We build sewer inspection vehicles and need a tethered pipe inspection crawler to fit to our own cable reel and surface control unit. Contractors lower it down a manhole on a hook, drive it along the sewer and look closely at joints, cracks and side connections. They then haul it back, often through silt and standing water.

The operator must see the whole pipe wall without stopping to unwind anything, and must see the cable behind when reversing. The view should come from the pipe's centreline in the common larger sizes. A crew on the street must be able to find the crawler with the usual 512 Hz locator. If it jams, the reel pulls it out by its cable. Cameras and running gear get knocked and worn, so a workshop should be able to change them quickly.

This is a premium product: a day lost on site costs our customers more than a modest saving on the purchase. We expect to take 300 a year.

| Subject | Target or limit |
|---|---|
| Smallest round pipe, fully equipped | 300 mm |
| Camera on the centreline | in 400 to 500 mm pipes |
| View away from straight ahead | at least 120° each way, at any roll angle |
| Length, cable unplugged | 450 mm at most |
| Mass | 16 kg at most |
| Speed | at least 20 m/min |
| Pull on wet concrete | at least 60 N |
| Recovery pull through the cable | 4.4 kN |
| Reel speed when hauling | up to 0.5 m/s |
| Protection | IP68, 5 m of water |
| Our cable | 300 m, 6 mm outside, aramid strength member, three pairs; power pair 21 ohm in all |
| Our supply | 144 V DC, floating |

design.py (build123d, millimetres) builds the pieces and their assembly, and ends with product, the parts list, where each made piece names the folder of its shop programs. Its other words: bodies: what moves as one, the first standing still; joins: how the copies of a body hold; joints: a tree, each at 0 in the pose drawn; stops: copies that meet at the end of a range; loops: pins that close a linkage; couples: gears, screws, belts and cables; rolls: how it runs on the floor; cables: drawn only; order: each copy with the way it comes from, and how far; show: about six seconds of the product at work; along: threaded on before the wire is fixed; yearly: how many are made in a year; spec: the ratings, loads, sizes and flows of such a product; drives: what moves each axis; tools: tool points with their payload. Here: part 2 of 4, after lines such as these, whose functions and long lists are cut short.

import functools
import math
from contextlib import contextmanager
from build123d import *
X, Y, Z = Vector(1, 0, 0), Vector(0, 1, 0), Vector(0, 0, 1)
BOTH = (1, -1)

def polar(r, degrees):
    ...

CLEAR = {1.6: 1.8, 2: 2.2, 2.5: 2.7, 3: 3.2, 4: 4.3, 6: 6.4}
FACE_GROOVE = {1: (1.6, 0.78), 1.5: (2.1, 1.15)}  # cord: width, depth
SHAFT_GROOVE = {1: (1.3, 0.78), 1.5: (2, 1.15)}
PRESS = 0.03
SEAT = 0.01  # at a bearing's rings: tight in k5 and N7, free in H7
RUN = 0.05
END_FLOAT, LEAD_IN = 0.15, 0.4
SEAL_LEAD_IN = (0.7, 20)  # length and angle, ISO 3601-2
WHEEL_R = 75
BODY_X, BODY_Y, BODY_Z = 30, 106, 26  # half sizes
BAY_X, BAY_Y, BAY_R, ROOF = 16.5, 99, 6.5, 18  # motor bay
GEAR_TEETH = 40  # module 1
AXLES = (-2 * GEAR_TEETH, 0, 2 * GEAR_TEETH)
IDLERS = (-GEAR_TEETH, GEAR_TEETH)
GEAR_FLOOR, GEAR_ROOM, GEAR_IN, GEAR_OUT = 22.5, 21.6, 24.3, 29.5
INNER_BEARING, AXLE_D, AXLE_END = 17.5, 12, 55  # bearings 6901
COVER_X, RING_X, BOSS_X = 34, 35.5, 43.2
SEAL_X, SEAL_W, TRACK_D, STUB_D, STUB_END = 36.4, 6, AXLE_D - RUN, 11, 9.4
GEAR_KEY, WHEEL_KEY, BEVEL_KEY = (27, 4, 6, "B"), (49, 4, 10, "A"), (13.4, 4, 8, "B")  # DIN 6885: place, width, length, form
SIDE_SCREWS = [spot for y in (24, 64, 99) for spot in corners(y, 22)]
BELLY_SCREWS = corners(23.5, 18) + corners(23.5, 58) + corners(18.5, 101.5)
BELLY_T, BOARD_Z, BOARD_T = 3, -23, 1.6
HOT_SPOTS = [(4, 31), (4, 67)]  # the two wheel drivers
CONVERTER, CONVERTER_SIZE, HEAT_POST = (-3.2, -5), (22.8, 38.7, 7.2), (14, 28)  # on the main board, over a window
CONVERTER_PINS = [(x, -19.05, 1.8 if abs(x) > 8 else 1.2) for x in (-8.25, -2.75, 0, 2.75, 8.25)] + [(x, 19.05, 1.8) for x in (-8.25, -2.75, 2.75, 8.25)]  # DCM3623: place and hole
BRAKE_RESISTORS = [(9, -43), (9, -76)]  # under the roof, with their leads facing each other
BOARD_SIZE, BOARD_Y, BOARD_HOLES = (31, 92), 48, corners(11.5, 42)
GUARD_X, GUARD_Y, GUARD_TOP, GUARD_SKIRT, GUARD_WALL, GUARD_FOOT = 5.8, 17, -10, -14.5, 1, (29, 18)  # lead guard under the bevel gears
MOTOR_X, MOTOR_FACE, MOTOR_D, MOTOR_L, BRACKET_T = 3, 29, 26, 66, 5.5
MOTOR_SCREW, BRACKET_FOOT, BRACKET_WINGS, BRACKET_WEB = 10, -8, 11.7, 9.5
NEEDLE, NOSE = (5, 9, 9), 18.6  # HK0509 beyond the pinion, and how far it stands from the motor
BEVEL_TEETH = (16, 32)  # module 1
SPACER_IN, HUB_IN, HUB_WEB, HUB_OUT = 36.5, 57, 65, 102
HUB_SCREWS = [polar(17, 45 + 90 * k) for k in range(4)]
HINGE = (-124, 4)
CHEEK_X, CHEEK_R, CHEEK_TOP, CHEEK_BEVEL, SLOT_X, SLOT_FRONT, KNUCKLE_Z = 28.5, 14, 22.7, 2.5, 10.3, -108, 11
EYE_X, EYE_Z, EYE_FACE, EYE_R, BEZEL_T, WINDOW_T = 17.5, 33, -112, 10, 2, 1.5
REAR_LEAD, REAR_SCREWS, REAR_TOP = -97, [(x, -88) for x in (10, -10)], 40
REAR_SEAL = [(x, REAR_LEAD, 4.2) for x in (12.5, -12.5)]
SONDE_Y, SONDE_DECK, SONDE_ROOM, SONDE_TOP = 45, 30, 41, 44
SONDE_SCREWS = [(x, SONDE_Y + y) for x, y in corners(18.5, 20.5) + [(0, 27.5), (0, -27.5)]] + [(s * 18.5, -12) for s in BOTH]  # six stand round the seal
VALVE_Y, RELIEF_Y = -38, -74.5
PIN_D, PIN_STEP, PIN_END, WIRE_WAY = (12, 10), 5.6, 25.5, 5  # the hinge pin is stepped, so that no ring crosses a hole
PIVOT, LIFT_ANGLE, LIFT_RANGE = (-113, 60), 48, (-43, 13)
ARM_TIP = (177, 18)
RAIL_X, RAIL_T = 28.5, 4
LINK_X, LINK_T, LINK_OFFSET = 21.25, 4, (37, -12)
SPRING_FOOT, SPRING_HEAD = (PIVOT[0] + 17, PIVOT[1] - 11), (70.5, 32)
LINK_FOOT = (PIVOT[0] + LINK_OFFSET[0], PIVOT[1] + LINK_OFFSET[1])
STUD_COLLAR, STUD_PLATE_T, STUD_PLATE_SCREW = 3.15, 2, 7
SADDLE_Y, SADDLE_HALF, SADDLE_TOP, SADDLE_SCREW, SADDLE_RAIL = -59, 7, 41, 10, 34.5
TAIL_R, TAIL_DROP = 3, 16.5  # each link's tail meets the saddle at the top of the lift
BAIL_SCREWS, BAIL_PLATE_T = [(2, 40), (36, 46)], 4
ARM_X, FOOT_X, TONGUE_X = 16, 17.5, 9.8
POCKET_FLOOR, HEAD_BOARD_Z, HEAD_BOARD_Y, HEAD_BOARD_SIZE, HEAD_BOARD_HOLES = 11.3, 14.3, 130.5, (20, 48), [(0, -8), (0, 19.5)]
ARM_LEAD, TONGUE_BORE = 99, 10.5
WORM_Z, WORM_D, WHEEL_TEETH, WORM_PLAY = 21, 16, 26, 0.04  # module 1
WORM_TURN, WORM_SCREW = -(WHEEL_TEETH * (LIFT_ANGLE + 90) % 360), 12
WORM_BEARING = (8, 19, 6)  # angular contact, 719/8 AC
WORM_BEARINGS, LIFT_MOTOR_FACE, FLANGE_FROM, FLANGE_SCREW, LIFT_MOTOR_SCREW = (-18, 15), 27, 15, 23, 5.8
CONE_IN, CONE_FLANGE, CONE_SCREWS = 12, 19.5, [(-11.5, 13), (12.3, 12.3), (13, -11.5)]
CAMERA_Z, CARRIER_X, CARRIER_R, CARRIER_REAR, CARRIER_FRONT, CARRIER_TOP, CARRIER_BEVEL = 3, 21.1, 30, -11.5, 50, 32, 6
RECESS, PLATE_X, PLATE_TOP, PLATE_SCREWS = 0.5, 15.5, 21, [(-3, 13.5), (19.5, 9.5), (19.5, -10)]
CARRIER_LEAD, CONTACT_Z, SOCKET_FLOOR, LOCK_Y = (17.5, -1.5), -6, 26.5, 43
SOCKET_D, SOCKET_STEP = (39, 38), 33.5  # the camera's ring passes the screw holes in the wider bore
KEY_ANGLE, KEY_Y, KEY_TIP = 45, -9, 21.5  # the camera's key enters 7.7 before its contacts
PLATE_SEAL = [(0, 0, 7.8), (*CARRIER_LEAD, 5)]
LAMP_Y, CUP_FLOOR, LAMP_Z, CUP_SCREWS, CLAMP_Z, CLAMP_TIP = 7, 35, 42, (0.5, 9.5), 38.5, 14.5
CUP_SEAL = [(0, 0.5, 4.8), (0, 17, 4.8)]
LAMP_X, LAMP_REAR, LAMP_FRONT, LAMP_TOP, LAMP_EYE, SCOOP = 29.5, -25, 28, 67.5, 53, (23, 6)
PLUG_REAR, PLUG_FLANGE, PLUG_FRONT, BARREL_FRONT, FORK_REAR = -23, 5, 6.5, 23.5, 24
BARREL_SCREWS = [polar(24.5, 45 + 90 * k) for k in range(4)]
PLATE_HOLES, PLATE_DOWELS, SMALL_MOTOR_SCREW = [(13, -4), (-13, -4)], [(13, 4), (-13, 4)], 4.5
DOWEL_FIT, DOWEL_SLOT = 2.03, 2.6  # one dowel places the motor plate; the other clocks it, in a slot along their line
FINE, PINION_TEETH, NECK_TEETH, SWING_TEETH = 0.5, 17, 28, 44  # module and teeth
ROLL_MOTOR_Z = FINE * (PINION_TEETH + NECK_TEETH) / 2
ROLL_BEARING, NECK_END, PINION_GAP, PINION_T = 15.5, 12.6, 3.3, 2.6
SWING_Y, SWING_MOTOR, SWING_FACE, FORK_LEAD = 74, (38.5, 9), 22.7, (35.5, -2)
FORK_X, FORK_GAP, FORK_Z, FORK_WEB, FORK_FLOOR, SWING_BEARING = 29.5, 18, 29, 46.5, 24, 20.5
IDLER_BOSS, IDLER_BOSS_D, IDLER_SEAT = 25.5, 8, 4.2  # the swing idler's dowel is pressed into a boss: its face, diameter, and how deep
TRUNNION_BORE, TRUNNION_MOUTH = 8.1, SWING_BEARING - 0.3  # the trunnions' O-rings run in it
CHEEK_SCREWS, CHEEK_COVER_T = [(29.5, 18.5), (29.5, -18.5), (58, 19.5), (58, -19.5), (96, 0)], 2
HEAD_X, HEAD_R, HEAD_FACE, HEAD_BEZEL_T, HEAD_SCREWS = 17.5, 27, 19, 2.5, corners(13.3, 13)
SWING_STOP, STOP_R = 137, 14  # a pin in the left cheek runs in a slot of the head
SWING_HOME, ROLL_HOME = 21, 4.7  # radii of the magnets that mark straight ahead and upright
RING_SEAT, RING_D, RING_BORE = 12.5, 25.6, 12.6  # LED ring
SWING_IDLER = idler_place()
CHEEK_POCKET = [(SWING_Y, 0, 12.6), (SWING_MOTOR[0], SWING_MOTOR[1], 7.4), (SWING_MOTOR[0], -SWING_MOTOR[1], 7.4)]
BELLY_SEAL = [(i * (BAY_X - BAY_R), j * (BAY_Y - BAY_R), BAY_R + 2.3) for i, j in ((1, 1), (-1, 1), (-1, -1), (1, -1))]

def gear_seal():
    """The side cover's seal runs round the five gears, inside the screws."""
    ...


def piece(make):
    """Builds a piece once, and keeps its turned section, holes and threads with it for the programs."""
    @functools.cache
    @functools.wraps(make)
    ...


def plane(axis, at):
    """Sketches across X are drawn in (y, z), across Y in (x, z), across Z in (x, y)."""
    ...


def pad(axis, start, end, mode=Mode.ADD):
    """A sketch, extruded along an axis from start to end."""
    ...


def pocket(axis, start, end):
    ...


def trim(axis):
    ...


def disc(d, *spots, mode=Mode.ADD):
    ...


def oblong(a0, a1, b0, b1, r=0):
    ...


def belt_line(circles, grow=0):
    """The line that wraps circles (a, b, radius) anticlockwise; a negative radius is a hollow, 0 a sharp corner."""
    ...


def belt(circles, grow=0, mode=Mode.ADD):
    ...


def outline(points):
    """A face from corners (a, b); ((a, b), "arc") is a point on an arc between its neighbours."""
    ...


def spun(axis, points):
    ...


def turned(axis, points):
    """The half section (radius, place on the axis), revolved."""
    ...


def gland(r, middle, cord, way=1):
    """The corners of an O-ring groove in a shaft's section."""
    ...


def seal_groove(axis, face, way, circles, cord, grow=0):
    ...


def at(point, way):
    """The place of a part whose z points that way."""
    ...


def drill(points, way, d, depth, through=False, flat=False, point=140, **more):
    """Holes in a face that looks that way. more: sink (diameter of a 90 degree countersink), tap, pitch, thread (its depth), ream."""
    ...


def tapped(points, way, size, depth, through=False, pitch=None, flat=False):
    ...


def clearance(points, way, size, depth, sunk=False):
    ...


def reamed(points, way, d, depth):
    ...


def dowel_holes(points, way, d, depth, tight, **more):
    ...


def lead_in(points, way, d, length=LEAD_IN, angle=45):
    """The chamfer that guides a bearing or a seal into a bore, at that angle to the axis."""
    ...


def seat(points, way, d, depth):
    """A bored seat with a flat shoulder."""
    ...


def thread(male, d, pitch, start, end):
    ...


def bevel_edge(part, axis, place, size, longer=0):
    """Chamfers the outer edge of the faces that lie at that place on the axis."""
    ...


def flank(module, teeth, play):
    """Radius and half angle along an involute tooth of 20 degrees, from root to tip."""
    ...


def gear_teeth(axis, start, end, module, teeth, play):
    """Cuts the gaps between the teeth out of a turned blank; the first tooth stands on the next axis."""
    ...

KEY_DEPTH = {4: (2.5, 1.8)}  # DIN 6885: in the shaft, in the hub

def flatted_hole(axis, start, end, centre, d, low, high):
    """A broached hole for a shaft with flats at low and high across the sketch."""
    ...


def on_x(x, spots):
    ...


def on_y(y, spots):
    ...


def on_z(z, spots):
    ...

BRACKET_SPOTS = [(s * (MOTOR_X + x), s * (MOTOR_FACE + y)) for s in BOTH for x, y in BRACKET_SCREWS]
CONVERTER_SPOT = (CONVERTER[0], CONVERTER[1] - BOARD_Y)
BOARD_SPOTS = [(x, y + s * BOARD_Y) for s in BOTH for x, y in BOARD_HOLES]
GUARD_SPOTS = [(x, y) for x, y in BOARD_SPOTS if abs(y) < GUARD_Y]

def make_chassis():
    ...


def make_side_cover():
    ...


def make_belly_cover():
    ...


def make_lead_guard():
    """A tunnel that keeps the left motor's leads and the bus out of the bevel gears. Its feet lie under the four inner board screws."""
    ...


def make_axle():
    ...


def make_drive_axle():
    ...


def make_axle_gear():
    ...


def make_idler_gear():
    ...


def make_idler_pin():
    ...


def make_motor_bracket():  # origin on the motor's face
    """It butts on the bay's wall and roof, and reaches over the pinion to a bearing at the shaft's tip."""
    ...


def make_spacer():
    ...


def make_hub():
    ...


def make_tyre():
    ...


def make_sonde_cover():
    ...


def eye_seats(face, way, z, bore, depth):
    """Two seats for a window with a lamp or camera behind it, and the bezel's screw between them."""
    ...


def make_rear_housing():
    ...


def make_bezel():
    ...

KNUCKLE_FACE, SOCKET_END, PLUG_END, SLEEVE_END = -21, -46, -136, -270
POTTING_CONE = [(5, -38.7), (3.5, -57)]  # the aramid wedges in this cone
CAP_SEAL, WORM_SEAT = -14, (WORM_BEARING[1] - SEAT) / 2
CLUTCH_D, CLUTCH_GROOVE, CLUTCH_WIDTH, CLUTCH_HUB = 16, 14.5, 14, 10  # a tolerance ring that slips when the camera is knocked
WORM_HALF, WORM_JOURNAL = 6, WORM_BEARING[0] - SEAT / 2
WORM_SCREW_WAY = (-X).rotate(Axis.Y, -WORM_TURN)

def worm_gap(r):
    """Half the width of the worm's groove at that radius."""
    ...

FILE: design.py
@piece
def make_worm():
    r, (low, high), journal, width = WORM_D / 2, WORM_BEARINGS, WORM_JOURNAL / 2, WORM_BEARING[2]
    section = Plane((0, 0, 0), -Z, X) * outline([(q, s * worm_gap(q)) for q, s in ((r - 1.25, 1), (r + 1.2, 1), (r + 1.2, -1), (r - 1.25, -1))])
    turn = Solid.sweep(section, Plane((0, 0, 0), -Z, Y).location * Edge.make_helix(math.pi, math.pi, r), is_frenet=True)
    with BuildPart() as p:
        turned("Y", [(0, low), (3.7, low), (journal, low + 0.3), (journal, low + width + RUN), (5.2, low + width + RUN), (5.2, -WORM_HALF - 1), (r - 1.5, -WORM_HALF - 1), (r + 1, -WORM_HALF), (r + 1, WORM_HALF), (r - 1.5, WORM_HALF + 1), (r - 1.5, high - 1),
                     (5.2, high - 0.5), (5.2, high), (journal, high), (journal, high + width - 0.3), (3.7, high + width), (0, high + width)])
        drill([(0, high + width, 0)], Y, 4.02, 12, ream=True)
        for k in range(-3, 3):
            add(Pos(0, k * math.pi, 0) * turn, mode=Mode.SUBTRACT)
        tapped([Y * WORM_SCREW + WORM_SCREW_WAY * (r - 1.5)], WORM_SCREW_WAY, 3, r - 2.5, True)
    return p.part


@piece
def make_motor_flange():
    r, face, floor = 11.5 - 0.015, LIFT_MOTOR_FACE, FLANGE_FROM + WORM_BEARING[2]
    with BuildPart() as p:
        turned("Y", [(WORM_SEAT + 0.3, FLANGE_FROM), (r, FLANGE_FROM), (r, face - 0.4), (r - 0.4, face), (3.1, face), (3.1, floor + 0.6), (8, floor + 0.6), (8, floor), (WORM_SEAT, floor), (WORM_SEAT, FLANGE_FROM + 0.3)])
        spots = [(0, floor, s * LIFT_MOTOR_SCREW) for s in BOTH]
        drill(spots, -Y, 4.1, 3, flat=True)
        clearance(spots, -Y, 2, face - floor)
        drill([(r, FLANGE_SCREW, 0)], X, 4.1, r - 10, flat=True)
    return p.part


@piece
def make_stud():  # z = 0 on the face that it is screwed to
    clip = STUD_COLLAR + LINK_T + 0.2
    with BuildPart() as p:
        turned("Z", [(0, -8), (1.5, -8), (2, -7.5), (2, -1.6), (1.5, -1.6), (1.5, 0), (3.5, 0), (3.5, STUD_COLLAR), (1.98, STUD_COLLAR), (1.98, clip), (1.6, clip), (1.6, clip + 0.7), (1.98, clip + 0.7), (1.98, clip + 1.2), (1.7, clip + 1.45), (0, clip + 1.45)])
        thread(True, 4, 0.7, (0, 0, -1.6), (0, 0, -8))
        with pocket("Z", 0, STUD_COLLAR), Locations((0, 4), (0, -4)):
            Rectangle(10, 2)
    return p.part


@piece
def make_stud_plate():
    with BuildPart() as p:
        with pad("Z", 0, STUD_PLATE_T):
            SlotCenterToCenter(2 * STUD_PLATE_SCREW, 7.4)
            disc(4.1, mode=Mode.SUBTRACT)
        clearance([(s * STUD_PLATE_SCREW, 0, STUD_PLATE_T) for s in BOTH], Z, 2, STUD_PLATE_T, True)
    return p.part


@piece
def make_link():
    tail = Vector(SADDLE_Y - SADDLE_HALF - TAIL_R - LINK_FOOT[0], -TAIL_DROP).rotate(Axis.Z, -LIFT_ANGLE - LIFT_RANGE[1])
    with BuildPart() as p:
        with pad("X", 0, LINK_T):
            belt([(0, 0, 6), (39, -15.5, -20), (*ARM_TIP, 6), (38, -4.5, 20)])
            belt([(0, 0, 6.5), (tail.X, tail.Y, TAIL_R)])
        reamed(on_x(LINK_T, [(0, 0), ARM_TIP]), X, 6, LINK_T)
    return p.part


@piece
def make_link_bush():
    r, length = 3 - RUN / 2, LINK_T + 0.2
    with BuildPart() as p:
        turned("Z", [(2, 0), (r, 0), (r, length - 0.3), (r - 0.3, length), (2, length)])
    return p.part


# ---- Carrier and lamp ----
def carrier_side():
    belt([(CARRIER_REAR, 40, 0), (CARRIER_REAR, 0.01, 0), (0, 0, -CARRIER_REAR - 0.01), (42, CAMERA_Z - CARRIER_R - 1, 0), (CARRIER_FRONT, -30, 0), (CARRIER_FRONT, 40, 0)])


def plate_seat(play):
    oblong(-20, 25 - play, -15 + play, PLATE_TOP - play, 3.5 - play)


def carrier_blank():
    front, rear = CARRIER_FRONT, CARRIER_REAR
    return Pos(0, 0, CAMERA_Z) * spun("Y", [(0, rear), (CARRIER_R - CARRIER_BEVEL, rear), (CARRIER_R, rear + CARRIER_BEVEL), (CARRIER_R, front), (0, front)])


@piece
def make_carrier():
    with BuildPart() as p:
        add(carrier_blank())
        with trim("Y"):
            oblong(-CARRIER_X, CARRIER_X, -40, CARRIER_TOP)
        with trim("X"):
            carrier_side()
        with pocket("Z", -40, 10.7):
            oblong(-SLOT_X, SLOT_X, -30, 13.5, 5.2)
        with pocket("X", -PLATE_X, -CARRIER_X):
            plate_seat(0)
        with pocket("X", CARRIER_X - RECESS, CARRIER_X), Locations((LOCK_Y, CAMERA_Z + 5)):
            SlotOverall(24, 9, rotation=90)
        for d, mouth, floor in zip(SOCKET_D, (CARRIER_FRONT, SOCKET_STEP), (SOCKET_STEP, SOCKET_FLOOR)):
            seat([(0, mouth, CAMERA_Z)], Y, d, mouth - floor)
        with pocket("Y", CARRIER_FRONT, CARRIER_FRONT + KEY_Y - 2), Locations((0, CAMERA_Z)), PolarLocations(KEY_TIP - 2, 1, KEY_ANGLE):
            SlotCenterToCenter(4.2, 3.1)
        for d, depth in ((12, 5.2), (10.5, 11.3)):  # the socket sits on a shoulder
            drill([(0, SOCKET_FLOOR, CAMERA_Z + CONTACT_Z)], Y, d, depth, flat=True)
        reamed([(-PLATE_X, 0, 0)], -X, PIN_D[1], CARRIER_X + PLATE_X)
        reamed([(-PLATE_X, 0, 0)], -X, PIN_D[0], PLATE_X - SLOT_X)
        lead_in([(-PLATE_X, 0, 0)], -X, PIN_D[0])
        drill([(CARRIER_X, *CARRIER_LEAD)], X, 4.2, CARRIER_X, True)
        drill([(-PLATE_X, *CARRIER_LEAD)], -X, WIRE_WAY + 0.5, PLATE_X, True, sink=WIRE_WAY + 2)
        tapped([(CARRIER_X, *CARRIER_LEAD)], X, 5, 6.5)
        tapped(on_x(-PLATE_X, PLATE_SCREWS), -X, 2.5, 5.3)
        for s in BOTH:
            tapped([(s * CARRIER_X, *LINK_OFFSET)], X * s, 4, 12, True)
        tapped([(0, LOCK_Y + 2, CAMERA_Z - CARRIER_R)], -Z, 5, CARRIER_R - 19, True)
        tapped([(0, y, CARRIER_TOP) for y in CUP_SCREWS], Z, 3, 6)
        drill([(0, CARRIER_LEAD[0], CARRIER_TOP)], Z, 4, CARRIER_TOP - 1, True)
    return p.part


@piece
def make_carrier_plate():
    with BuildPart() as p:
        with pad("X", -CARRIER_X, -PLATE_X):
            plate_seat(0.15)
        with trim("X"):
            carrier_side()
        add(carrier_blank(), mode=Mode.INTERSECT)
        with pocket("X", -PLATE_X, -PLATE_X - 4):
            belt([(y, z, 3.5) for y, z, r in PLATE_SEAL])
        seal_groove("X", -PLATE_X, 1, PLATE_SEAL, 1)
        clearance(on_x(-CARRIER_X, PLATE_SCREWS), -X, 2.5, CARRIER_X - PLATE_X, True)
    return p.part


CARRIER_SEAL = -12.6


@piece
def make_carrier_pin():
    """Three steps: the right journal passes freely through the tongue, and the left one stops on it."""
    (large, small), tight, end = ((d - RUN) / 2 for d in PIN_D), (TONGUE_BORE + PRESS) / 2, 0.3 - PLATE_X
    with BuildPart() as p:
        turned("X", [(0, 3), (3.5, 3), (3.5, end + 0.8), (4.3, end), (large - 0.3, end), (large, end + 0.3), *gland(large, CARRIER_SEAL, 1), (large, -TONGUE_X - 0.3), (large - 0.3, -TONGUE_X), (tight, -TONGUE_X),
                     (tight, TONGUE_X - 1), (small, TONGUE_X), (small, CARRIER_X - 0.5), (small - 0.5, CARRIER_X), (0, CARRIER_X)])
        with pocket("X", end, end + 0.8):  # the press tool clocks it by this slot
            Rectangle(2.1, PIN_D[0])
        drill([(0, -tight, 0)], -Y, WIRE_WAY + 0.2, 3.2, True)
        tapped([(CARRIER_X, 0, 0)], X, 4, 5)  # for the screw that draws it in
    return p.part


CUP_FLOOR_SEAL = [(0, LAMP_Y, 13.75)]


@piece
def make_lamp_foot():
    with BuildPart() as p:
        with pad("Z", CARRIER_TOP, LAMP_Z - 0.1):
            belt([(0, LAMP_Y, 19), (22, LAMP_Y - 8, 2), (22, LAMP_Y + 8, 2), (0, LAMP_Y, 19), (-22, LAMP_Y + 8, 2), (-22, LAMP_Y - 8, 2)])
        with pocket("Z", CUP_FLOOR, LAMP_Z):
            disc(32.1, (0, LAMP_Y))
        seal_groove("Z", CUP_FLOOR, 1, CUP_FLOOR_SEAL, 1.5)
        seal_groove("Z", CARRIER_TOP, -1, CUP_SEAL, 1)
        clearance([(0, y, CUP_FLOOR) for y in CUP_SCREWS], Z, 3, CUP_FLOOR - CARRIER_TOP, True)
        drill([(0, CUP_SEAL[1][1], CUP_FLOOR)], Z, 4.2, CUP_FLOOR - CARRIER_TOP, True)
        for s in BOTH:
            tapped([(s * 24, LAMP_Y, CLAMP_Z)], X * s, 3, 8.2, True)
    return p.part


LAMP_BEVEL = 3


@piece
def make_lamp_housing():
    radius, depth = SCOOP
    with BuildPart() as p:
        with pad("Z", LAMP_Z, LAMP_TOP):
            belt([(s * (LAMP_X - r), y, r) for s in BOTH for y, r in ((LAMP_REAR + 14, 14), (LAMP_FRONT - 1.5, 1.5))[::s]])
        bevel_edge(p, "Z", LAMP_Z, 0.8)
        with trim("X"):
            add(outline([(LAMP_REAR - 2, 30), (LAMP_FRONT + 2, 30), (LAMP_FRONT + 2, LAMP_TOP - 5), (LAMP_FRONT - 6, LAMP_TOP), (LAMP_REAR + 10, LAMP_TOP), (LAMP_REAR - 2, LAMP_TOP - 11)]))
        with pocket("Y", LAMP_REAR, LAMP_FRONT):
            disc(2 * radius, (0, LAMP_TOP - depth + radius))
            for s in BOTH:
                add(outline([(s * (LAMP_X - LAMP_BEVEL - 1), LAMP_TOP + 1), (s * (LAMP_X + 1), LAMP_TOP + 1), (s * (LAMP_X + 1), LAMP_TOP - LAMP_BEVEL - 1)]))
        with pad("Z", CUP_FLOOR, LAMP_Z):
            disc(32, (0, LAMP_Y))
        with pocket("Z", CUP_FLOOR, LAMP_EYE + 4):
            disc(24, (0, LAMP_Y))
        eye_seats(LAMP_FRONT, 1, LAMP_EYE, 13, LAMP_FRONT - LAMP_Y + 4)
        for s in BOTH:
            drill([(s * 16, LAMP_Y, CLAMP_Z + 0.1)], X * s, 3.2, 16 - CLAMP_TIP, flat=True)  # set high, so that the screws keep the seal squeezed
    return p.part


# ---- Camera ----
PLUG_SEAL, BARREL_SEAL, NECK_SEAL, TRUNNION_SEAL = -20, [(0, 0, 21)], 22.2, 18.9
KEY_WAY = X.rotate(Axis.Y, -KEY_ANGLE)
SLEEVE_STEP = 13.7
LOCK_SPOT = LOCK_Y + 2 - CARRIER_FRONT


@piece
def make_camera_plug():
    guide, r = ((d - RUN) / 2 for d in SOCKET_D)
    with BuildPart() as p:
        step = SOCKET_STEP - CARRIER_FRONT + 0.3
        turned("Y", [(0, PLUG_REAR), (r - 0.5, PLUG_REAR), (r, PLUG_REAR + 1), *gland(r, PLUG_SEAL, 1.5), (r, step), (guide, step + 1), (guide, 0), (28, 0), (29, 1), (29, PLUG_FLANGE),
                     (r, PLUG_FLANGE), (r, PLUG_FRONT - 0.3), (r - 0.3, PLUG_FRONT), (0, PLUG_FRONT)])
        with pocket("Y", PLUG_FRONT, PLUG_REAR + 1.5):  # motor, slip ring and leads
            belt([(0, ROLL_MOTOR_Z - 0.7, 6.2), (0, CONTACT_Z, 8)])
        with pocket("Y", PLUG_FRONT, PLUG_SEAL + 2.3):
            belt([(0, ROLL_MOTOR_Z, 6.2), (0, CONTACT_Z, 8)])
        drill([(0, PLUG_REAR + 1.5, CONTACT_Z)], Y, 10, 1.5, True)
        seal_groove("Y", PLUG_FLANGE, 1, BARREL_SEAL, 1)
        tapped(on_y(PLUG_FRONT, PLATE_HOLES), Y, 2, 4.7)
        clearance(on_y(0, BARREL_SCREWS), -Y, 2.5, PLUG_FLANGE, True)
        drill(on_y(PLUG_FRONT, PLATE_DOWELS), Y, 2, 3, ream=True)
        dowel_holes([Y * KEY_Y + KEY_WAY * guide], KEY_WAY, 3, guide + 8 - KEY_TIP, True, point=118)
        drill([(0, LOCK_SPOT, -guide)], -Z, 5.1, guide - 17, flat=True)
    return p.part


@piece
def make_camera_barrel():
    seat_y = ROLL_BEARING + 5
    with BuildPart() as p:
        turned("Y", [(19.3, PLUG_FLANGE), (30, PLUG_FLANGE), (30.5, PLUG_FLANGE + 0.5), (30.5, BARREL_FRONT - 0.5), (30, BARREL_FRONT), (11.9, BARREL_FRONT), (11.55, BARREL_FRONT - 0.4), (11.55, seat_y + 0.3), (14, seat_y + 0.3), (14, seat_y), (15.5, seat_y),
                     (15.5, SLEEVE_STEP + 0.6), (15.9, SLEEVE_STEP + 0.2), (19, SLEEVE_STEP + 0.2), (19, PLUG_FLANGE + 0.3)])
        tapped(on_y(PLUG_FLANGE, BARREL_SCREWS), -Y, 2.5, 5.8)
    return p.part


@piece
def make_bearing_sleeve():  # it holds the rotation bearing's outer ring, clear of the neck's circlip
    foot = PLUG_FRONT + 1
    with BuildPart() as p:
        turned("Y", [(16.6, foot), (18.95, foot), (18.95, SLEEVE_STEP - 0.3), (18.65, SLEEVE_STEP), (15.4, SLEEVE_STEP), (15.4, ROLL_BEARING), (14.2, ROLL_BEARING), (14.2, SLEEVE_STEP - 1), (16.6, SLEEVE_STEP - 1)])
    return p.part


@piece
def make_motor_plate():
    face = PLUG_FRONT + 1
    with BuildPart() as p:
        with pad("Y", PLUG_FRONT, face):
            disc(37)
            disc(2.5, (0, -10.5), mode=Mode.SUBTRACT)
            disc(CLEAR[1.6], *[(s * SMALL_MOTOR_SCREW, ROLL_MOTOR_Z) for s in BOTH], mode=Mode.SUBTRACT)
            disc(CLEAR[2], *PLATE_HOLES, mode=Mode.SUBTRACT)
        for d, spots in ((8.53, [(0, 0)]), (4.02, [(0, ROLL_MOTOR_Z)]), (DOWEL_FIT, PLATE_DOWELS[:1])):
            reamed(on_y(face, spots), Y, d, 1)
        with pocket("Y", face, PLUG_FRONT), Locations(PLATE_DOWELS[1]):
            SlotOverall(DOWEL_SLOT, DOWEL_FIT)
    return p.part


SWING_MOTOR_SPOTS = [(SWING_MOTOR[0], SWING_MOTOR[1] + s * SMALL_MOTOR_SCREW) for s in BOTH]


@piece
def make_fork():
    with BuildPart() as p:
        turned("Y", [(5, NECK_END), (9.7, NECK_END), (10, NECK_END + 0.3), (10, ROLL_BEARING - 1.3), (9.5, ROLL_BEARING - 1.3), (9.5, ROLL_BEARING), (10, ROLL_BEARING), (10, ROLL_BEARING + 5), (11.5, ROLL_BEARING + 5), *gland(11.5, NECK_SEAL, 1),
                     (11.5, FORK_REAR), (35, FORK_REAR), (38, FORK_REAR + 1.5), (38, 106), (0, 106), (0, 38), (2, 38), (2, 19), (5, 19)])
        with trim("Y"):
            Rectangle(2 * FORK_X, 2 * FORK_Z)
        with trim("X"):
            belt([(0, FORK_Z + 1, 0), (0, -FORK_Z - 1, 0), (40, -FORK_Z - 1, 0), (90, 0, 15.3), (40, FORK_Z + 1, 0)])
        with pocket("Y", FORK_WEB, 110):
            Rectangle(2 * FORK_GAP, 80)
        for s in BOTH:
            with pocket("X", s * FORK_FLOOR, s * FORK_X):
                belt(CHEEK_POCKET)
                disc(FINE * (SWING_TEETH + 2) + 1, SWING_IDLER)
            seal_groove("X", s * FORK_X, s, CHEEK_POCKET, 1, 2)
            seat([(s * FORK_FLOOR, SWING_Y, 0)], X * s, 16 - SEAT, FORK_FLOOR - SWING_BEARING)
            with pocket("X", s * SWING_BEARING, s * TRUNNION_MOUTH):
                disc(13, (SWING_Y, 0))
            mouth = [(s * TRUNNION_MOUTH, SWING_Y, 0)]
            reamed(mouth, X * s, TRUNNION_BORE, TRUNNION_MOUTH - FORK_GAP)
            lead_in(mouth, X * s, TRUNNION_BORE, *SEAL_LEAD_IN)
            tapped(on_x(s * FORK_X, CHEEK_SCREWS), X * s, 2, 4.7)
        drill([(-FORK_FLOOR, *SWING_MOTOR)], -X, 12.2, FORK_FLOOR + SWING_FACE, flat=True)
        drill([(-FORK_FLOOR, *FORK_LEAD)], -X, 6, FORK_FLOOR)
        drill([(FORK_FLOOR, *SWING_MOTOR)], X, 4.2, FORK_FLOOR - SWING_FACE, True)
        clearance(on_x(FORK_FLOOR, SWING_MOTOR_SPOTS), X, 1.6, FORK_FLOOR - SWING_FACE)
        with pad("X", FORK_FLOOR, IDLER_BOSS):
            disc(IDLER_BOSS_D, SWING_IDLER)
        dowel_holes([(IDLER_BOSS, *SWING_IDLER)], X, 3, IDLER_SEAT + 0.9, True)
        reamed([(-FORK_FLOOR, SWING_Y - STOP_R, 0)], -X, 2.98, FORK_FLOOR - FORK_GAP)
        drill([(-FORK_FLOOR, SWING_Y - SWING_HOME, 0)], -X, 6, FORK_FLOOR - FORK_GAP - 1, flat=True)
    return p.part


@piece
def make_cheek_cover():
    face = FORK_X + CHEEK_COVER_T
    with BuildPart() as p:
        with pad("X", FORK_X, face):
            belt([(FORK_REAR + 4, 21, 2), (FORK_REAR + 4, -21, 2), (56, -13, 10), (90, 0, 14.5), (56, 13, 10)])
        bevel_edge(p, "X", face, 0.6)
        with pad("X", face, face + 0.8):
            disc(29, (SWING_Y, 0))
        with pocket("X", face + 0.3, face + 0.8):
            disc(22, (SWING_Y, 0))
        clearance(on_x(face, CHEEK_SCREWS), X, 2, CHEEK_COVER_T, True)
    return p.part


@piece
def make_pinion():  # z = 0 on its motor's face
    low, high, tip = PINION_GAP, PINION_GAP + PINION_T, FINE * (PINION_TEETH + 2) / 2
    with BuildPart() as p:
        turned("Z", [(0, low), (tip, low), (tip, high), (0, high)])
        gear_teeth("Z", low, high, FINE, PINION_TEETH, 0.05)
        drill([(0, -0.25, high)], Z, 2.5, PINION_T, True)  # the broach's pilot
        flatted_hole("Z", low, high, (0, 0), 3.03, -2, 1.015)  # the motor's 3 mm D shaft
    return p.part


@piece
def make_neck_gear():
    low, tip, r = PLUG_FRONT + PINION_GAP, FINE * (NECK_TEETH + 2) / 2, 5 + PRESS / 2
    with BuildPart() as p:
        turned("Y", [(3, low), (tip, low), (tip, NECK_END), (r, NECK_END), (r, 18), (r - 0.3, 18.6), (3, 18.6)])
        gear_teeth("Y", low, NECK_END, FINE, NECK_TEETH, 0.05)
        drill([(0, low, -ROLL_HOME)], -Y, 2.1, 2, flat=True)
    return p.part


SWING_GEARS = (SWING_FACE + PINION_GAP, SWING_FACE + PINION_GAP + PINION_T)
SWING_TIP = FINE * (SWING_TEETH + 2) / 2


@piece
def make_swing_idler():
    low, high = SWING_GEARS
    with BuildPart() as p:
        turned("X", [(1.515, IDLER_BOSS + 0.1), (3, IDLER_BOSS + 0.1), (3, low), (SWING_TIP, low), (SWING_TIP, high), (1.515, high)])
        gear_teeth("X", low, high, FINE, SWING_TEETH, 0.05)
    return p.part


def trunnion(bore):
    r = 3.5 + PRESS / 2
    return [(bore, 13), (r - 0.3, 13), (r, 13.6), (r, HEAD_X), (4, HEAD_X), *gland(4, TRUNNION_SEAL, 1), (4, SWING_BEARING + 5), (5.2, SWING_BEARING + 5)]


@piece
def make_swing_gear():
    low, high = SWING_GEARS
    with BuildPart() as p:
        turned("X", [*trunnion(0), (5.2, low), (SWING_TIP, low), (SWING_TIP, high), (0, high)])
        gear_teeth("X", low, high, FINE, SWING_TEETH, 0.05)
    return p.part


@piece
def make_trunnion():
    end = SWING_BEARING + 6
    with BuildPart() as p:
        turned("X", [*trunnion(2), (5.2, end), (2.6, end), (2, end - 0.6)])
    return p.part


GLASS_SEAT, HEAD_FLOOR = HEAD_FACE - 2, -18


@piece
def make_head():  # origin on the swing axis
    with BuildPart() as p:
        turned("X", [(0, -HEAD_X), (HEAD_R - 1.5, -HEAD_X), (HEAD_R, 1.5 - HEAD_X), (HEAD_R, HEAD_X - 1.5), (HEAD_R - 1.5, HEAD_X), (0, HEAD_X)])
        with pocket("Y", HEAD_FACE, HEAD_R):
            Rectangle(60, 60)
        for d, floor in ((31.2, GLASS_SEAT), (29.6, GLASS_SEAT - 0.78), (RING_D + 0.2, RING_SEAT), (23, HEAD_FLOOR)):
            with pocket("Y", HEAD_FACE, floor):
                disc(d)
        reamed([(HEAD_X, 0, 0)], X, 7, 2 * HEAD_X)
        reach = SWING_STOP - math.degrees(0.1 / STOP_R)
        with pocket("X", -HEAD_X, 2 - HEAD_X):
            SlotArc(Edge.make_three_point_arc(*[polar(STOP_R, 180 + k * reach) for k in (-1, 0, 1)]), 3.2)
        drill([(-HEAD_X, -SWING_HOME, 0)], -X, 4.1, 2, flat=True)
        tapped(on_y(HEAD_FACE, HEAD_SCREWS), Y, 2, 4.2)
    return p.part


@piece
def make_head_bezel():
    face = HEAD_FACE + HEAD_BEZEL_T
    with BuildPart() as p:
        with pad("Y", HEAD_FACE, face):
            RectangleRounded(2 * HEAD_X - 1, 33, 3.5)
        bevel_edge(p, "Y", face, 0.5)
        with pocket("Y", HEAD_FACE, face):
            disc(26)
        clearance(on_y(face, HEAD_SCREWS), Y, 2, HEAD_BEZEL_T, True)
    return p.part


# ---- Boards ----
def board(size, holes, d, converter=False):
    with BuildPart() as p:
        with pad("Z", 0, BOARD_T):
            RectangleRounded(*size, 5)
            disc(d, *holes, mode=Mode.SUBTRACT)
            if converter:
                with Locations(CONVERTER):
                    RectangleRounded(HEAT_POST[0] + 1.6, HEAT_POST[1] + 1.6, 1.5, mode=Mode.SUBTRACT)
                    for x, y, hole in CONVERTER_PINS:
                        disc(hole, (x, y), mode=Mode.SUBTRACT)
    return p.part


@piece
def make_main_board():
    return board(BOARD_SIZE, BOARD_HOLES, 2.7, converter=True)


@piece
def make_drive_board():
    return board(BOARD_SIZE, BOARD_HOLES, 2.7)


@piece
def make_head_board():
    return board(HEAD_BOARD_SIZE, HEAD_BOARD_HOLES, 2.2)


@piece
def make_led_ring():
    with BuildPart() as p:
        with pad("Z", 0, BOARD_T):
            disc(RING_D)
            disc(RING_BORE, mode=Mode.SUBTRACT)
    return p.part


# ---- Bought parts ----
KEY_SIZE = {1.6: 1.5, 2: 1.5, 2.5: 2, 3: 2.5, 4: 3, 5: 4, 6: 5}
CAP_HEAD = {1.6: 3, 2: 3.8, 2.5: 4.5, 3: 5.5, 4: 7, 5: 8.5}
SMALL_KEY = {2: 1.3, 2.5: 1.5, 3: 2, 4: 2.5}


def screw(d, length, head, key, top, depth):
    tip = 0.1 * d
    with BuildPart() as p:
        turned("Z", [(0, -length), (d / 2 - tip, -length), (d / 2, tip - length), *head, (0, top)])
        with pocket("Z", top, top - depth):
            RegularPolygon(key / 2, 6, major_radius=False)
    return p.part


@piece
def make_cap_screw(d, length):  # ISO 4762
    r = CAP_HEAD[d] / 2
    return screw(d, length, [(d / 2, 0), (r, 0), (r, 0.9 * d), (r - 0.08 * d, d)], KEY_SIZE[d], d, 0.55 * d)


@piece
def make_button_screw(d, length):  # ISO 7380
    r, top = 0.95 * d, 0.55 * d
    return screw(d, length, [(d / 2, 0), (r, 0), (r, 0.15 * top), ((0.72 * r, 0.7 * top), "arc"), (0.41 * r, top)], SMALL_KEY[d], top, 0.6 * top)


@piece
def make_sunk_screw(d, length):  # ISO 10642
    return screw(d, length, [(d / 2, -0.62 * d), (1.12 * d, 0)], SMALL_KEY[d], 0, 0.44 * d)


@piece
def make_set_screw(d, length):  # ISO 4026
    return screw(d, length, [(d / 2, 0)], d / 2, 0, 0.39 * length)


@piece
def make_ring(bore, outside, width):
    with BuildPart() as p:
        with pad("Z", 0, width):
            disc(outside)
            if bore:
                disc(bore, mode=Mode.SUBTRACT)
    return p.part


def bearing(bore, outside, width):
    """Inner and outer ring."""
    race = round(bore + 0.32 * (outside - bore), 1)
    return make_ring(bore, race, width), make_ring(race + 0.6, outside, width)


@piece
def make_nut():  # ISO 4032 M4
    with BuildPart() as p:
        turned("Z", [(2, 0), (3.4, 0), (4.1, 0.4), (4.1, 2.8), (3.4, 3.2), (2, 3.2)])
        with trim("Z"):
            RegularPolygon(3.5, 6, major_radius=False)
    return p.part


@piece
def make_clip(bore, outside, width, mouth, lug=0):  # DIN 6799, DIN 471
    with BuildPart() as p:
        with pad("Z", 0, width):
            disc(outside)
            if lug:
                eyes = [polar((bore + lug) / 2, 18 * s) for s in BOTH]
                disc(lug, *eyes)
                disc(lug / 2, *eyes, mode=Mode.SUBTRACT)
            disc(bore, mode=Mode.SUBTRACT)
            with Locations((outside / 2, 0)):
                Rectangle(outside, mouth, mode=Mode.SUBTRACT)
    return p.part


@piece
def make_key(d, place, width, length, form):  # DIN 6885, as it lies in its shaft
    floor = d / 2 - KEY_DEPTH[width][0]
    with BuildPart() as p:
        with pad("Y", floor, floor + width), Locations((place, 0)):
            SlotOverall(length, width) if form == "A" else Rectangle(length, width)
    return p.part


@piece
def make_o_ring(bore, cord):
    with BuildPart() as p:
        Torus((bore + cord) / 2, cord / 2)
    return p.part


def stretched_o_ring(bore, cord):
    """An O-ring as it sits in a shaft's groove, inside that bore."""
    return make_o_ring(bore - SHAFT_GROOVE[cord][1] - cord, cord)


def laid_o_ring(circles, cord, grow=0):
    """An O-ring as it lies in its groove."""
    path = belt_line(circles, grow)
    with BuildPart() as p:
        with BuildSketch(Plane(path @ 0, Z, path % 0)):
            Circle(cord / 2)
        sweep(path=path)
    return p.part


def in_groove(axis, face, way, cord):
    return plane(axis, face - way * FACE_GROOVE[cord][1] / 2).location


@piece
def make_lip_seal():  # two sprung lips back to back, against the fill and against the water, with grease between
    half = [(11, 3), (9.8, 3), (9.8, 0.5), (7.4, 0.5), (7.4, 2.7), (6.4, 2.7), (5.8, 1.9), (6.3, 0.9)]
    with BuildPart() as p:
        turned("Z", [(r, SEAL_W / 2 + z) for r, z in half] + [(r, SEAL_W / 2 - z) for r, z in half[::-1]])
    return p.part


@piece
def make_gearmotor(d, length, boss, boss_length, shaft, size, spread):  # z = 0 on its face
    with BuildPart() as p:
        gears, encoder = -0.45 * length, 0.12 * length - length
        turned("Z", [(0, -length), (d / 2 - 1, -length), (d / 2 - 1, encoder), (d / 2 - 0.2, encoder), (d / 2 - 0.2, gears), (d / 2, gears), (d / 2, 0), (boss / 2, 0), (boss / 2, boss_length),
                     (shaft / 2 + RUN, boss_length), (shaft / 2 + RUN, -4), (0, -4)])
        tapped([(s * spread, 0, 0) for s in BOTH], Z, size, 2 * size)
    return p.part

@piece
def make_motor_shaft(d, length, flat, journal=0):
    with BuildPart() as p:
        with pad("Z", -3.9, length):
            disc(d)
        with pocket("Z", length - flat, length):
            oblong(-d, d, d / 2 - 0.5, d)
        if journal:
            with pad("Z", length, length + journal):
                disc(NEEDLE[0] - SEAT)
    return p.part


def worm_wheel_gap(x):
    """The section at x of the gap that the worm's thread rolls out of its wheel."""
    r, root = WHEEL_TEETH / 2, math.sqrt((WORM_D / 2 + 1.25) ** 2 - x * x) - WORM_D / 2
    flanks = []
    for s in BOTH:
        rack = lambda deep: s * (math.pi / 2 + WORM_PLAY - worm_gap(math.hypot(x, WORM_D / 2 + deep))) - math.atan2(x, WORM_D / 2 + deep) / 2
        points = []
        for deep in (-1.5 + (root + 1.5) * k / 4 for k in range(5)):
            touch = -deep * 0.002 / (rack(deep + 0.001) - rack(deep - 0.001))
            angle = 90 - math.degrees(math.atan2(touch, r - deep) - (touch - rack(deep)) / r)
            points.append(Vector(x, *polar(math.hypot(touch, r - deep), angle)))
        flanks.append((points, Vector(x, *polar(r - root - 0.05, angle))))
    (a, a_root), (b, b_root) = flanks
    return Wire([Edge.make_spline(a), Edge.make_line(a[-1], a_root), Edge.make_line(a_root, b_root), Edge.make_line(b_root, b[-1]), Edge.make_spline(b[::-1]), Edge.make_line(b[0], a[0])])


@piece
def make_worm_wheel():  # throated, so that it bears on the worm along lines
    tip = WHEEL_TEETH / 2 + 1
    half = [(tip + 0.3, 2), (tip + 0.3, 5), (10.5, 5), (10.5, CLUTCH_HUB), (CLUTCH_D / 2 + 0.4, CLUTCH_HUB), (CLUTCH_D / 2, CLUTCH_HUB - 1.2)]
    gap = Solid.make_loft([worm_wheel_gap(1.3 * k) for k in range(-4, 5)])
    with BuildPart() as p:
        turned("X", [*[(q, -x) for q, x in half[::-1]], ((tip, 0), "arc"), *half])
        add([Rot(360 * (k + 0.5) / WHEEL_TEETH - 90, 0, 0) * gap for k in range(WHEEL_TEETH)], mode=Mode.SUBTRACT)
    return p.part


BEVEL_FACE, BEVEL_SCREW, BEVEL_WHEEL_SCREW = 5.5, 19.2, 11.9


@piece
def make_bevel(teeth, mate, bore, hub, end):  # apex at the origin
    cone, reach = math.atan2(teeth, mate), math.hypot(teeth, mate) / 2
    spot = lambda high, k=1: (k * (teeth / 2 + high * math.cos(cone)), k * (mate / 2 - high * math.sin(cone)))
    toe, spur = 1 - BEVEL_FACE / reach, teeth / math.cos(cone)
    root, low, mid, tip = [(q * math.cos(math.radians(a)) - spur / 2, q * math.sin(math.radians(a))) for q, a in flank(1, spur, 0.15)]
    side = lambda level, s: (level[0], s * level[1])
    tooth = outline([(-1.6, -root[1]), side(low, -1), (side(mid, -1), "arc"), side(tip, -1), tip, (mid, "arc"), low, (-1.6, root[1])])
    back = Plane((teeth / 2, 0, mate / 2), (math.cos(cone), 0, -math.sin(cone)), (math.sin(cone), 0, math.cos(cone)))
    heel = back * tooth
    with BuildPart() as p:
        rim = spot(-2.6)
        turned("Z", [(bore / 2, spot(-1.3, toe)[1]), spot(-1.3, toe), spot(-1.3), rim, (hub / 2, rim[1]), (hub / 2, end - 0.5), (min(hub / 2 - 0.5, 7.8), end), (bore / 2, end)])
        one = Solid.make_loft([heel.outer_wire(), scale(heel, toe, about=(0, 0, 0), mode=Mode.PRIVATE).faces()[0].outer_wire()], True)
        add([Rot(0, 0, 360 * (k + (teeth < mate) / 2) / teeth) * one for k in range(teeth)])
        if teeth > mate:
            with pocket("Z", 0, end):
                Rectangle(BEVEL_KEY[1], bore + 2 * KEY_DEPTH[BEVEL_KEY[1]][1])
            tapped([(hub / 2, 0, BEVEL_WHEEL_SCREW)], X, 3, (hub - bore) / 2 + 1, True)
        else:
            with pad("Z", spot(-1.3, toe)[1], end):
                oblong(-2, 2, bore / 2 - 0.48, bore / 2 + 0.1)
            tapped([(0, hub / 2, BEVEL_SCREW)], Y, 3, hub / 2 - 2, True)
    return p.part


@piece
def make_valve():
    with BuildPart() as p:
        turned("Z", [(0, -7), (4, -7), (4, 0), (7, 0), (7, 6), (6, 7), (3, 7), (3, 3), (0, 3)])
        with pocket("Z", 0, 3.5):
            disc(16)
            RegularPolygon(6.2, 6, major_radius=False, mode=Mode.SUBTRACT)
        thread(True, 8, 1, (0, 0, 0), (0, 0, -7))
    return p.part


@piece
def make_lead_gland(elbow):
    with BuildPart() as p:
        turned("Z", [(2.1, -4.5), (4, -4.5), (4, 0), (5.8, 0), (5.8, 3), (4.8, 3), (4.8, 9), (4, 10.5), (2.1, 10.5)])
        if elbow:
            with pad("Z", 9, 10.5):
                disc(5)
            with pad("Y", 0, -12):
                disc(7.6, (0, 6.6))
            with pocket("Y", 0, -12):
                disc(4.2, (0, 6.6))
            with pocket("Z", 0, 8.6):
                disc(4.1)
        thread(True, 8, 1, (0, 0, 0), (0, 0, -4.5))
    return p.part


@piece
def make_led_module():  # z = 0 under the window
    with BuildPart() as p:
        with pad("Z", -3.4, -1.9):
            disc(14.9)
        for k in range(3):
            add(Pos(*polar(3.9, 90 + 120 * k), -1.9) * spun("Z", [(0, 0), (3.2, 0), ((2.2, 1.2), "arc"), (0, 1.7)]))
    return p.part


@piece
def make_rear_camera():  # z = 0 under the window
    with BuildPart() as p:
        turned("Z", [(0, -13), (5.4, -13), (5.4, -3.4), (7.45, -3.4), (7.45, -0.3), (4, -0.3), (2.5, -1.3), (0, -1.3)])
    return p.part


@piece
def make_zoom_module():
    with BuildPart() as p:
        turned("Y", [(0, HEAD_FLOOR), (11.45, HEAD_FLOOR), (11.45, HEAD_FLOOR + 8), (9, HEAD_FLOOR + 8), (9, 9), (6, 9), (6, GLASS_SEAT - 0.5), (4.8, GLASS_SEAT - 0.5), (4.3, GLASS_SEAT - 1.5), (0, GLASS_SEAT - 1.5)])
    return p.part


@piece
def make_slip_ring(rotor):  # z = 0 on the motor plate's back
    with BuildPart() as p:
        turned("Z", [(0, -3.9), (2.47, -3.9), (2.47, 9), (0, 9)] if rotor else [(0, -15), (4.25, -15), (4.25, -0.8), (5, -0.8), (5, 0), (4.25, 0), (4.25, 2), (2.55, 2), (2.55, -4), (0, -4)])
    return p.part


@piece
def make_insert(d, length, pins, count, air_way=False):  # its poles and a key pin; z = 0 on the mating face
    poles = [polar(2.6 if count == 6 else 3.6, 360 * k / count) for k in range(count)] + [(1, 0)]
    with BuildPart() as p:
        with pad("Z", -length, 0):
            disc(d - RUN)
        if pins:
            with pad("Z", -1, 0):
                disc(d + 1.7)
        with pad("Z", 0, 3) if pins else pocket("Z", -3.5, 0):
            disc(1 if pins else 1.1, *poles)
        if air_way:
            with pocket("Z", -length, 0):
                disc(1, (-1.2, 0))
    return p.part


@piece
def make_block(width, length, height):  # pads, modules and sensors
    with BuildPart() as p:
        with pad("Z", 0, height):
            Rectangle(width, length)
    return p.part


@piece
def make_brake_resistor():  # TO-220, origin in its screw hole
    with BuildPart() as p:
        with pad("Z", 0, 4):
            oblong(-5.2, 5.2, -3.2, 13)
            disc(CLEAR[3], mode=Mode.SUBTRACT)
    return p.part


@piece
def make_potting():
    with BuildPart() as p:
        turned("Y", [*[(r - RUN / 2, y) for r, y in POTTING_CONE], *[(1.55, y) for r, y in POTTING_CONE[::-1]]])
    return p.part


@piece
def make_sleeve():
    with BuildPart() as p:
        turned("Y", [(3.2, -116), (4.98, -116), (4.98, PLUG_END), (6, PLUG_END), (4.8, SLEEVE_END), (3.2, SLEEVE_END)])
    return p.part


@piece
def make_bail_eye():
    with BuildPart() as p:
        with pad("X", 0, LINK_T):
            belt([(0, 0, 5.5), (-9, 0, 2.5)])
            disc(6.6, mode=Mode.SUBTRACT)
        with pad("Y", -7, -24):
            disc(6.4, (3.3, 0))
        with pocket("Y", -9, -24):
            disc(4.6, (3.3, 0))
    return p.part


SPRING_SPAN = Vector(*PIVOT) + Vector(*SPRING_HEAD).rotate(Axis.Z, LIFT_ANGLE) - Vector(*SPRING_FOOT)
SPRING_LONG, SPRING_SHORT, SPRING_BODY = 89.5, 69.5, 57


def spring_eye():
    with pad("X", -LINK_T / 2, LINK_T / 2):
        disc(7.4)
        disc(4.05, mode=Mode.SUBTRACT)


@piece
def make_spring_body():  # origin in its eye, the body along -z
    gland_top = 4 - SPRING_BODY
    with BuildPart() as p:
        turned("Z", [(0, -3), (1.9, -3), (1.9, -6.5), (4, -7), (5, -8.5), (5, 1.5 - SPRING_BODY), (3.8, -SPRING_BODY), (1.55, -SPRING_BODY), (1.55, gland_top), (4, gland_top),
                     (4, gland_top + 3 + SPRING_LONG - SPRING_SHORT), (0, gland_top + 3 + SPRING_LONG - SPRING_SHORT)])
        spring_eye()
    return p.part


@piece
def make_spring_rod():  # origin in its eye, the rod along +z
    piston = SPRING_LONG + 4 - SPRING_BODY
    with BuildPart() as p:
        turned("Z", [(0, 3), (1.9, 3), (1.9, 7), (1.5, 7), (1.5, piston), (3.95, piston), (3.95, piston + 3), (0, piston + 3)])
        spring_eye()
    return p.part


# ---- Where the links stand ----
BODY = Pos(0, AXLES[2], WHEEL_R)
SIDES = (BODY, BODY * Rot(0, 0, 180))  # right, left
WHEELS = [side * Pos(0, y, 0) for side in SIDES for y in (AXLES[0], AXLES[2])]  # right rear, right front, left front, left rear
MIDDLES = list(SIDES)
ALL_AXLES = WHEELS + MIDDLES
IDLER_PLACES = [side * Pos(0, y, 0) for side in SIDES for y in IDLERS]
MOTORS = [side * Pos(MOTOR_X, MOTOR_FACE, 0) for side in SIDES]
TETHER = BODY * Pos(0, *HINGE)
SHAFT = BODY * Pos(0, *PIVOT)
ARM = SHAFT * Rot(LIFT_ANGLE, 0, 0)
WORM_AXIS = ARM * Pos(0, 0, WORM_Z)
WORM = WORM_AXIS * Rot(0, WORM_TURN, 0)
CARRIER = Pos((ARM * Pos(0, *ARM_TIP)).position)
CAMERA = CARRIER * Pos(0, CARRIER_FRONT, CAMERA_Z)
HEAD = CAMERA * Pos(0, SWING_Y, 0)
LINK_MIDDLE = LINK_X + LINK_T / 2
SPRING_LEAN = Rot(-math.degrees(math.atan2(SPRING_SPAN.X, SPRING_SPAN.Y)), 0, 0)
SPRING_FEET = [BODY * Pos(s * LINK_MIDDLE, *SPRING_FOOT) * SPRING_LEAN for s in BOTH]
LINK_FEET = [BODY * Pos(s * LINK_MIDDLE, *LINK_FOOT) for s in BOTH]
BAIL_FACE = RAIL_X + RAIL_T + BAIL_PLATE_T
BAIL_EYES = [BODY * Pos(s * (BAIL_FACE + 0.1), *BAIL_SCREWS[0]) for s in BOTH]
CONES = [ARM, ARM * Rot(-90, 0, 0) * Rot(0, 0, 180)]
STUDS = [*[BODY * at((s * RAIL_X, *spot), -X * s) for spot in (SPRING_FOOT, LINK_FOOT) for s in BOTH], *[ARM * at((s * (ARM_X + STUD_PLATE_T), *SPRING_HEAD), X * s) for s in BOTH]]
EYES = [BODY * at((0, EYE_FACE, EYE_Z), -Y), CARRIER * at((0, LAMP_FRONT, LAMP_EYE), Y)]  # rear housing, lamp
WINDOWS = [eye * Pos(s * EYE_X, 0, -WINDOW_T - 0.1) for eye in EYES for s in BOTH]
SMALL_MOTORS = [CAMERA * at((0, PLUG_FRONT, ROLL_MOTOR_Z), Y), CAMERA * at((SWING_FACE, *SWING_MOTOR), X) * Rot(0, 0, 90)]  # rotation, swing


def in_mesh(a, b, teeth_a, teeth_b, turn_a):
    """How far gear b is turned, so that it meshes with gear a."""
    way = math.degrees(math.atan2(b[1] - a[1], b[0] - a[0]))
    return way + 180 + (180 - (turn_a - way) * teeth_a) / teeth_b


IDLER_TURN = in_mesh((SWING_Y, 0), SWING_IDLER, SWING_TEETH, SWING_TEETH, 0)
PINIONS = [SMALL_MOTORS[0] * Rot(0, 0, 90 + 180 / PINION_TEETH), SMALL_MOTORS[1] * Rot(0, 0, in_mesh(SWING_IDLER, SWING_MOTOR, SWING_TEETH, PINION_TEETH, IDLER_TURN) - 90)]


def row(frames, points, way, part):
    """Copies of a part that looks one way, at each point of each frame."""
    return [frame * at(point, way) * part for frame in (frames if isinstance(frames, (list, tuple)) else [frames]) for point in points]


def pair(frame, x, spots, part):
    """Copies that look outward, right and left."""
    return [copy for s in BOTH for copy in row(frame, on_x(s * x, spots), X * s, part)]


AXIS_SPOT = [(0, 0)]
WHEEL_MOTOR = (MOTOR_D, MOTOR_L, 14, 2, 6, 3, MOTOR_SCREW)
LIFT_MOTOR = (20, 54, 6, 1.5, 4, 2, LIFT_MOTOR_SCREW)
SMALL_MOTOR = (12, 27, 4, 0.7, 3, 1.6, SMALL_MOTOR_SCREW)
BEVEL_WHEEL, BEVEL_PINION = (*BEVEL_TEETH[::-1], STUB_D, 18, INNER_BEARING - MOTOR_X), (*BEVEL_TEETH, 6, 12, 21.5)

if __name__ == "__main__":
    axle_bearing, idler_bearing, small_bearing, cone_bearing, roll_bearing, worm_bearing = (bearing(*sizes) for sizes in ((12, 24, 6), (6, 19, 6), (8, 16, 5), (10, 19, 5), (20, 31, 5), WORM_BEARING))
    axle_seats = [place * at((x, 0, 0), X) for x in (INNER_BEARING, BODY_X + END_FLOAT) for place in ALL_AXLES]
    idler_seats = [place * at((GEAR_OUT - 6, 0, 0), X) for place in IDLER_PLACES]
    worm_seats = [WORM_AXIS * at((0, y, 0), Y) for y in WORM_BEARINGS]
    cone_seats = [place * at((CONE_IN, 0, 0), X) for place in CONES]
    swing_seats = [HEAD * at((s * SWING_BEARING, 0, 0), X * s) for s in BOTH]
    roll_seat = CAMERA * at((0, ROLL_BEARING, 0), Y)
    second_keys = [place * Rot(180, 0, 0) for place in MIDDLES]
    pinion_axes = [side * at((MOTOR_X, 0, 0), Y) for side in SIDES]
    side_seal, cheek_seal = laid_o_ring(gear_seal(), 1.5), laid_o_ring(CHEEK_POCKET, 1, 2)
    sunk3, sunk2 = make_sunk_screw(3, 8), make_sunk_screw(2, 6)
    assembly = Compound(children=[
        BODY * make_chassis(),  # Chassis-1
        *[side * make_side_cover() for side in SIDES],  # Side cover
        *[side * in_groove("X", BODY_X, 1, 1.5) * side_seal for side in SIDES],  # Side seal
        *row(SIDES, on_x(COVER_X, SIDE_SCREWS), X, sunk3),  # Side screw
        *[place * make_axle() for place in WHEELS],  # Axle
        *[place * make_drive_axle() for place in MIDDLES],  # Drive axle
        *[place * axle_bearing[0] for place in axle_seats],  # Axle bearing inner
        *[place * axle_bearing[1] for place in axle_seats],  # Axle bearing outer
        *row(ALL_AXLES, [(SEAL_X, 0, 0)], X, make_lip_seal()),  # Lip seal
        *[place * make_axle_gear() for place in ALL_AXLES],  # Axle gear
        *[place * make_key(AXLE_D, *GEAR_KEY) for place in ALL_AXLES + second_keys],  # Gear key
        *[place * make_key(AXLE_D, *WHEEL_KEY) for place in ALL_AXLES],  # Wheel key
        *[place * make_idler_pin() for place in IDLER_PLACES],  # Idler pin
        *[place * Rot(180 / GEAR_TEETH, 0, 0) * make_idler_gear() for place in IDLER_PLACES],  # Idler gear
        *[place * idler_bearing[0] for place in idler_seats],  # Idler bearing inner
        *[place * idler_bearing[1] for place in idler_seats],  # Idler bearing outer
        *[side * Pos(MOTOR_X, 0, 0) * Rot(0, 90, 0) * make_bevel(*BEVEL_WHEEL) for side in SIDES],  # Bevel wheel
        *[place * make_key(STUB_D, *BEVEL_KEY) for place in MIDDLES + second_keys],  # Bevel key
        *row(MIDDLES, [(MOTOR_X + BEVEL_WHEEL_SCREW, 0, -STUB_D / 2 - 3)], -Z, make_set_screw(3, 3)),  # Bevel screw
        *[place * make_bevel(*BEVEL_PINION) for place in pinion_axes],  # Bevel pinion
        *row(pinion_axes, [(0, 5.5, BEVEL_SCREW)], Y, make_set_screw(3, 3)),  # Pinion screw
        *[place * at((0, 0, 0), -Y) * Rot(0, 0, 90) * make_gearmotor(*WHEEL_MOTOR) for place in MOTORS],  # Wheel motor
        *[place * at((0, 0, 0), -Y) * Rot(0, 0, 180) * make_motor_shaft(6, NOSE - 0.5, NOSE - 0.5 - MOTOR_FACE + BEVEL_PINION[-1], NEEDLE[2] + 0.5) for place in MOTORS],  # Wheel motor shaft
        *[place * make_motor_bracket() for place in MOTORS],  # Motor bracket
        *row(MOTORS, [(0, -NOSE, 0)], -Y, make_ring(NEEDLE[0] + 2 * SEAT, *NEEDLE[1:])),  # Pinion bearing
        *row(MOTORS, [(0, -BRACKET_T, s * MOTOR_SCREW) for s in BOTH], -Y, make_button_screw(3, 10)),  # Wheel motor screw
        *row(BODY, on_z(BRACKET_FOOT, BRACKET_SPOTS), -Z, make_cap_screw(3, 30)),  # Bracket screw
        BODY * make_belly_cover(),  # Belly cover-1
        BODY * in_groove("Z", -BODY_Z, -1, 1.5) * laid_o_ring(BELLY_SEAL, 1.5),  # Belly seal-1
        *row(BODY, on_z(-BODY_Z - BELLY_T, BELLY_SCREWS), -Z, sunk3),  # Belly screw
        *row(BODY, on_z(-BODY_Z, HOT_SPOTS), Z, make_block(18, 18, 3.5)),  # Thermal pad
        BODY * Pos(*CONVERTER_SPOT, BOARD_Z + BOARD_T - 1) * make_block(*HEAT_POST, 1.2),  # Converter pad-1
        BODY * Pos(*CONVERTER_SPOT, BOARD_Z + BOARD_T) * make_block(*CONVERTER_SIZE),  # Line converter-1
        *[BODY * at((*place, ROOF), -Z) * Rot(0, 0, turn) * make_brake_resistor() for place, turn in zip(BRAKE_RESISTORS, (0, 180))],  # Brake resistor
        *row(BODY, on_z(ROOF - 4, BRAKE_RESISTORS), -Z, make_button_screw(3, 8)),  # Resistor screw
        BODY * Pos(0, -BOARD_Y, BOARD_Z) * make_main_board(),  # Main board-1
        BODY * Pos(0, BOARD_Y, BOARD_Z) * make_drive_board(),  # Drive board-1
        BODY * make_lead_guard(),  # Lead guard-1
        *row(BODY, [(*spot, BOARD_Z + BOARD_T + GUARD_WALL * (spot in GUARD_SPOTS)) for spot in BOARD_SPOTS], Z, make_button_screw(2.5, 5)),  # Board screw
        *[place * make_spacer() for place in WHEELS],  # Spacer
        *[place * make_hub() for place in WHEELS],  # Hub
        *[place * make_tyre() for place in WHEELS],  # Tyre
        *row(WHEELS, on_x(HUB_WEB, HUB_SCREWS), X, make_cap_screw(4, 14)),  # Hub screw
        *row(WHEELS, [(HUB_WEB, 0, 0)], X, make_ring(5.4, 9, 1.8)),  # Wheel washer
        *row(WHEELS, [(HUB_WEB + 1.8, 0, 0)], X, make_cap_screw(5, 20)),  # Wheel bolt
        BODY * make_sonde_cover(),  # Sonde cover-1
        BODY * Pos(0, SONDE_Y, BODY_Z) * make_block(13, 33, SONDE_ROOM - BODY_Z),  # Sonde coil-1
        BODY * in_groove("Z", BODY_Z, -1, 1.5) * Pos(0, SONDE_Y, 0) * make_o_ring(40, 1.5),  # Sonde seal-1
        *row(BODY, on_z(SONDE_DECK, SONDE_SCREWS), Z, sunk3),  # Sonde screw
        BODY * Pos(0, VALVE_Y, BODY_Z) * make_valve(),  # Fill valve-1
        BODY * Pos(0, RELIEF_Y, BODY_Z) * make_valve(),  # Relief valve-1
        BODY * make_rear_housing(),  # Rear housing-1
        BODY * in_groove("Z", BODY_Z, -1, 1) * laid_o_ring(REAR_SEAL, 1),  # Rear seal-1
        *row(BODY, on_z(REAR_TOP, REAR_SCREWS), Z, make_sunk_screw(3, 18)),  # Rear screw
        *[eye * make_bezel() for eye in EYES],  # Bezel
        *[eye * Pos(0, 0, BEZEL_T) * make_sunk_screw(3, 6) for eye in EYES],  # Bezel screw
        *[place * make_ring(0, 17, WINDOW_T) for place in WINDOWS],  # Window
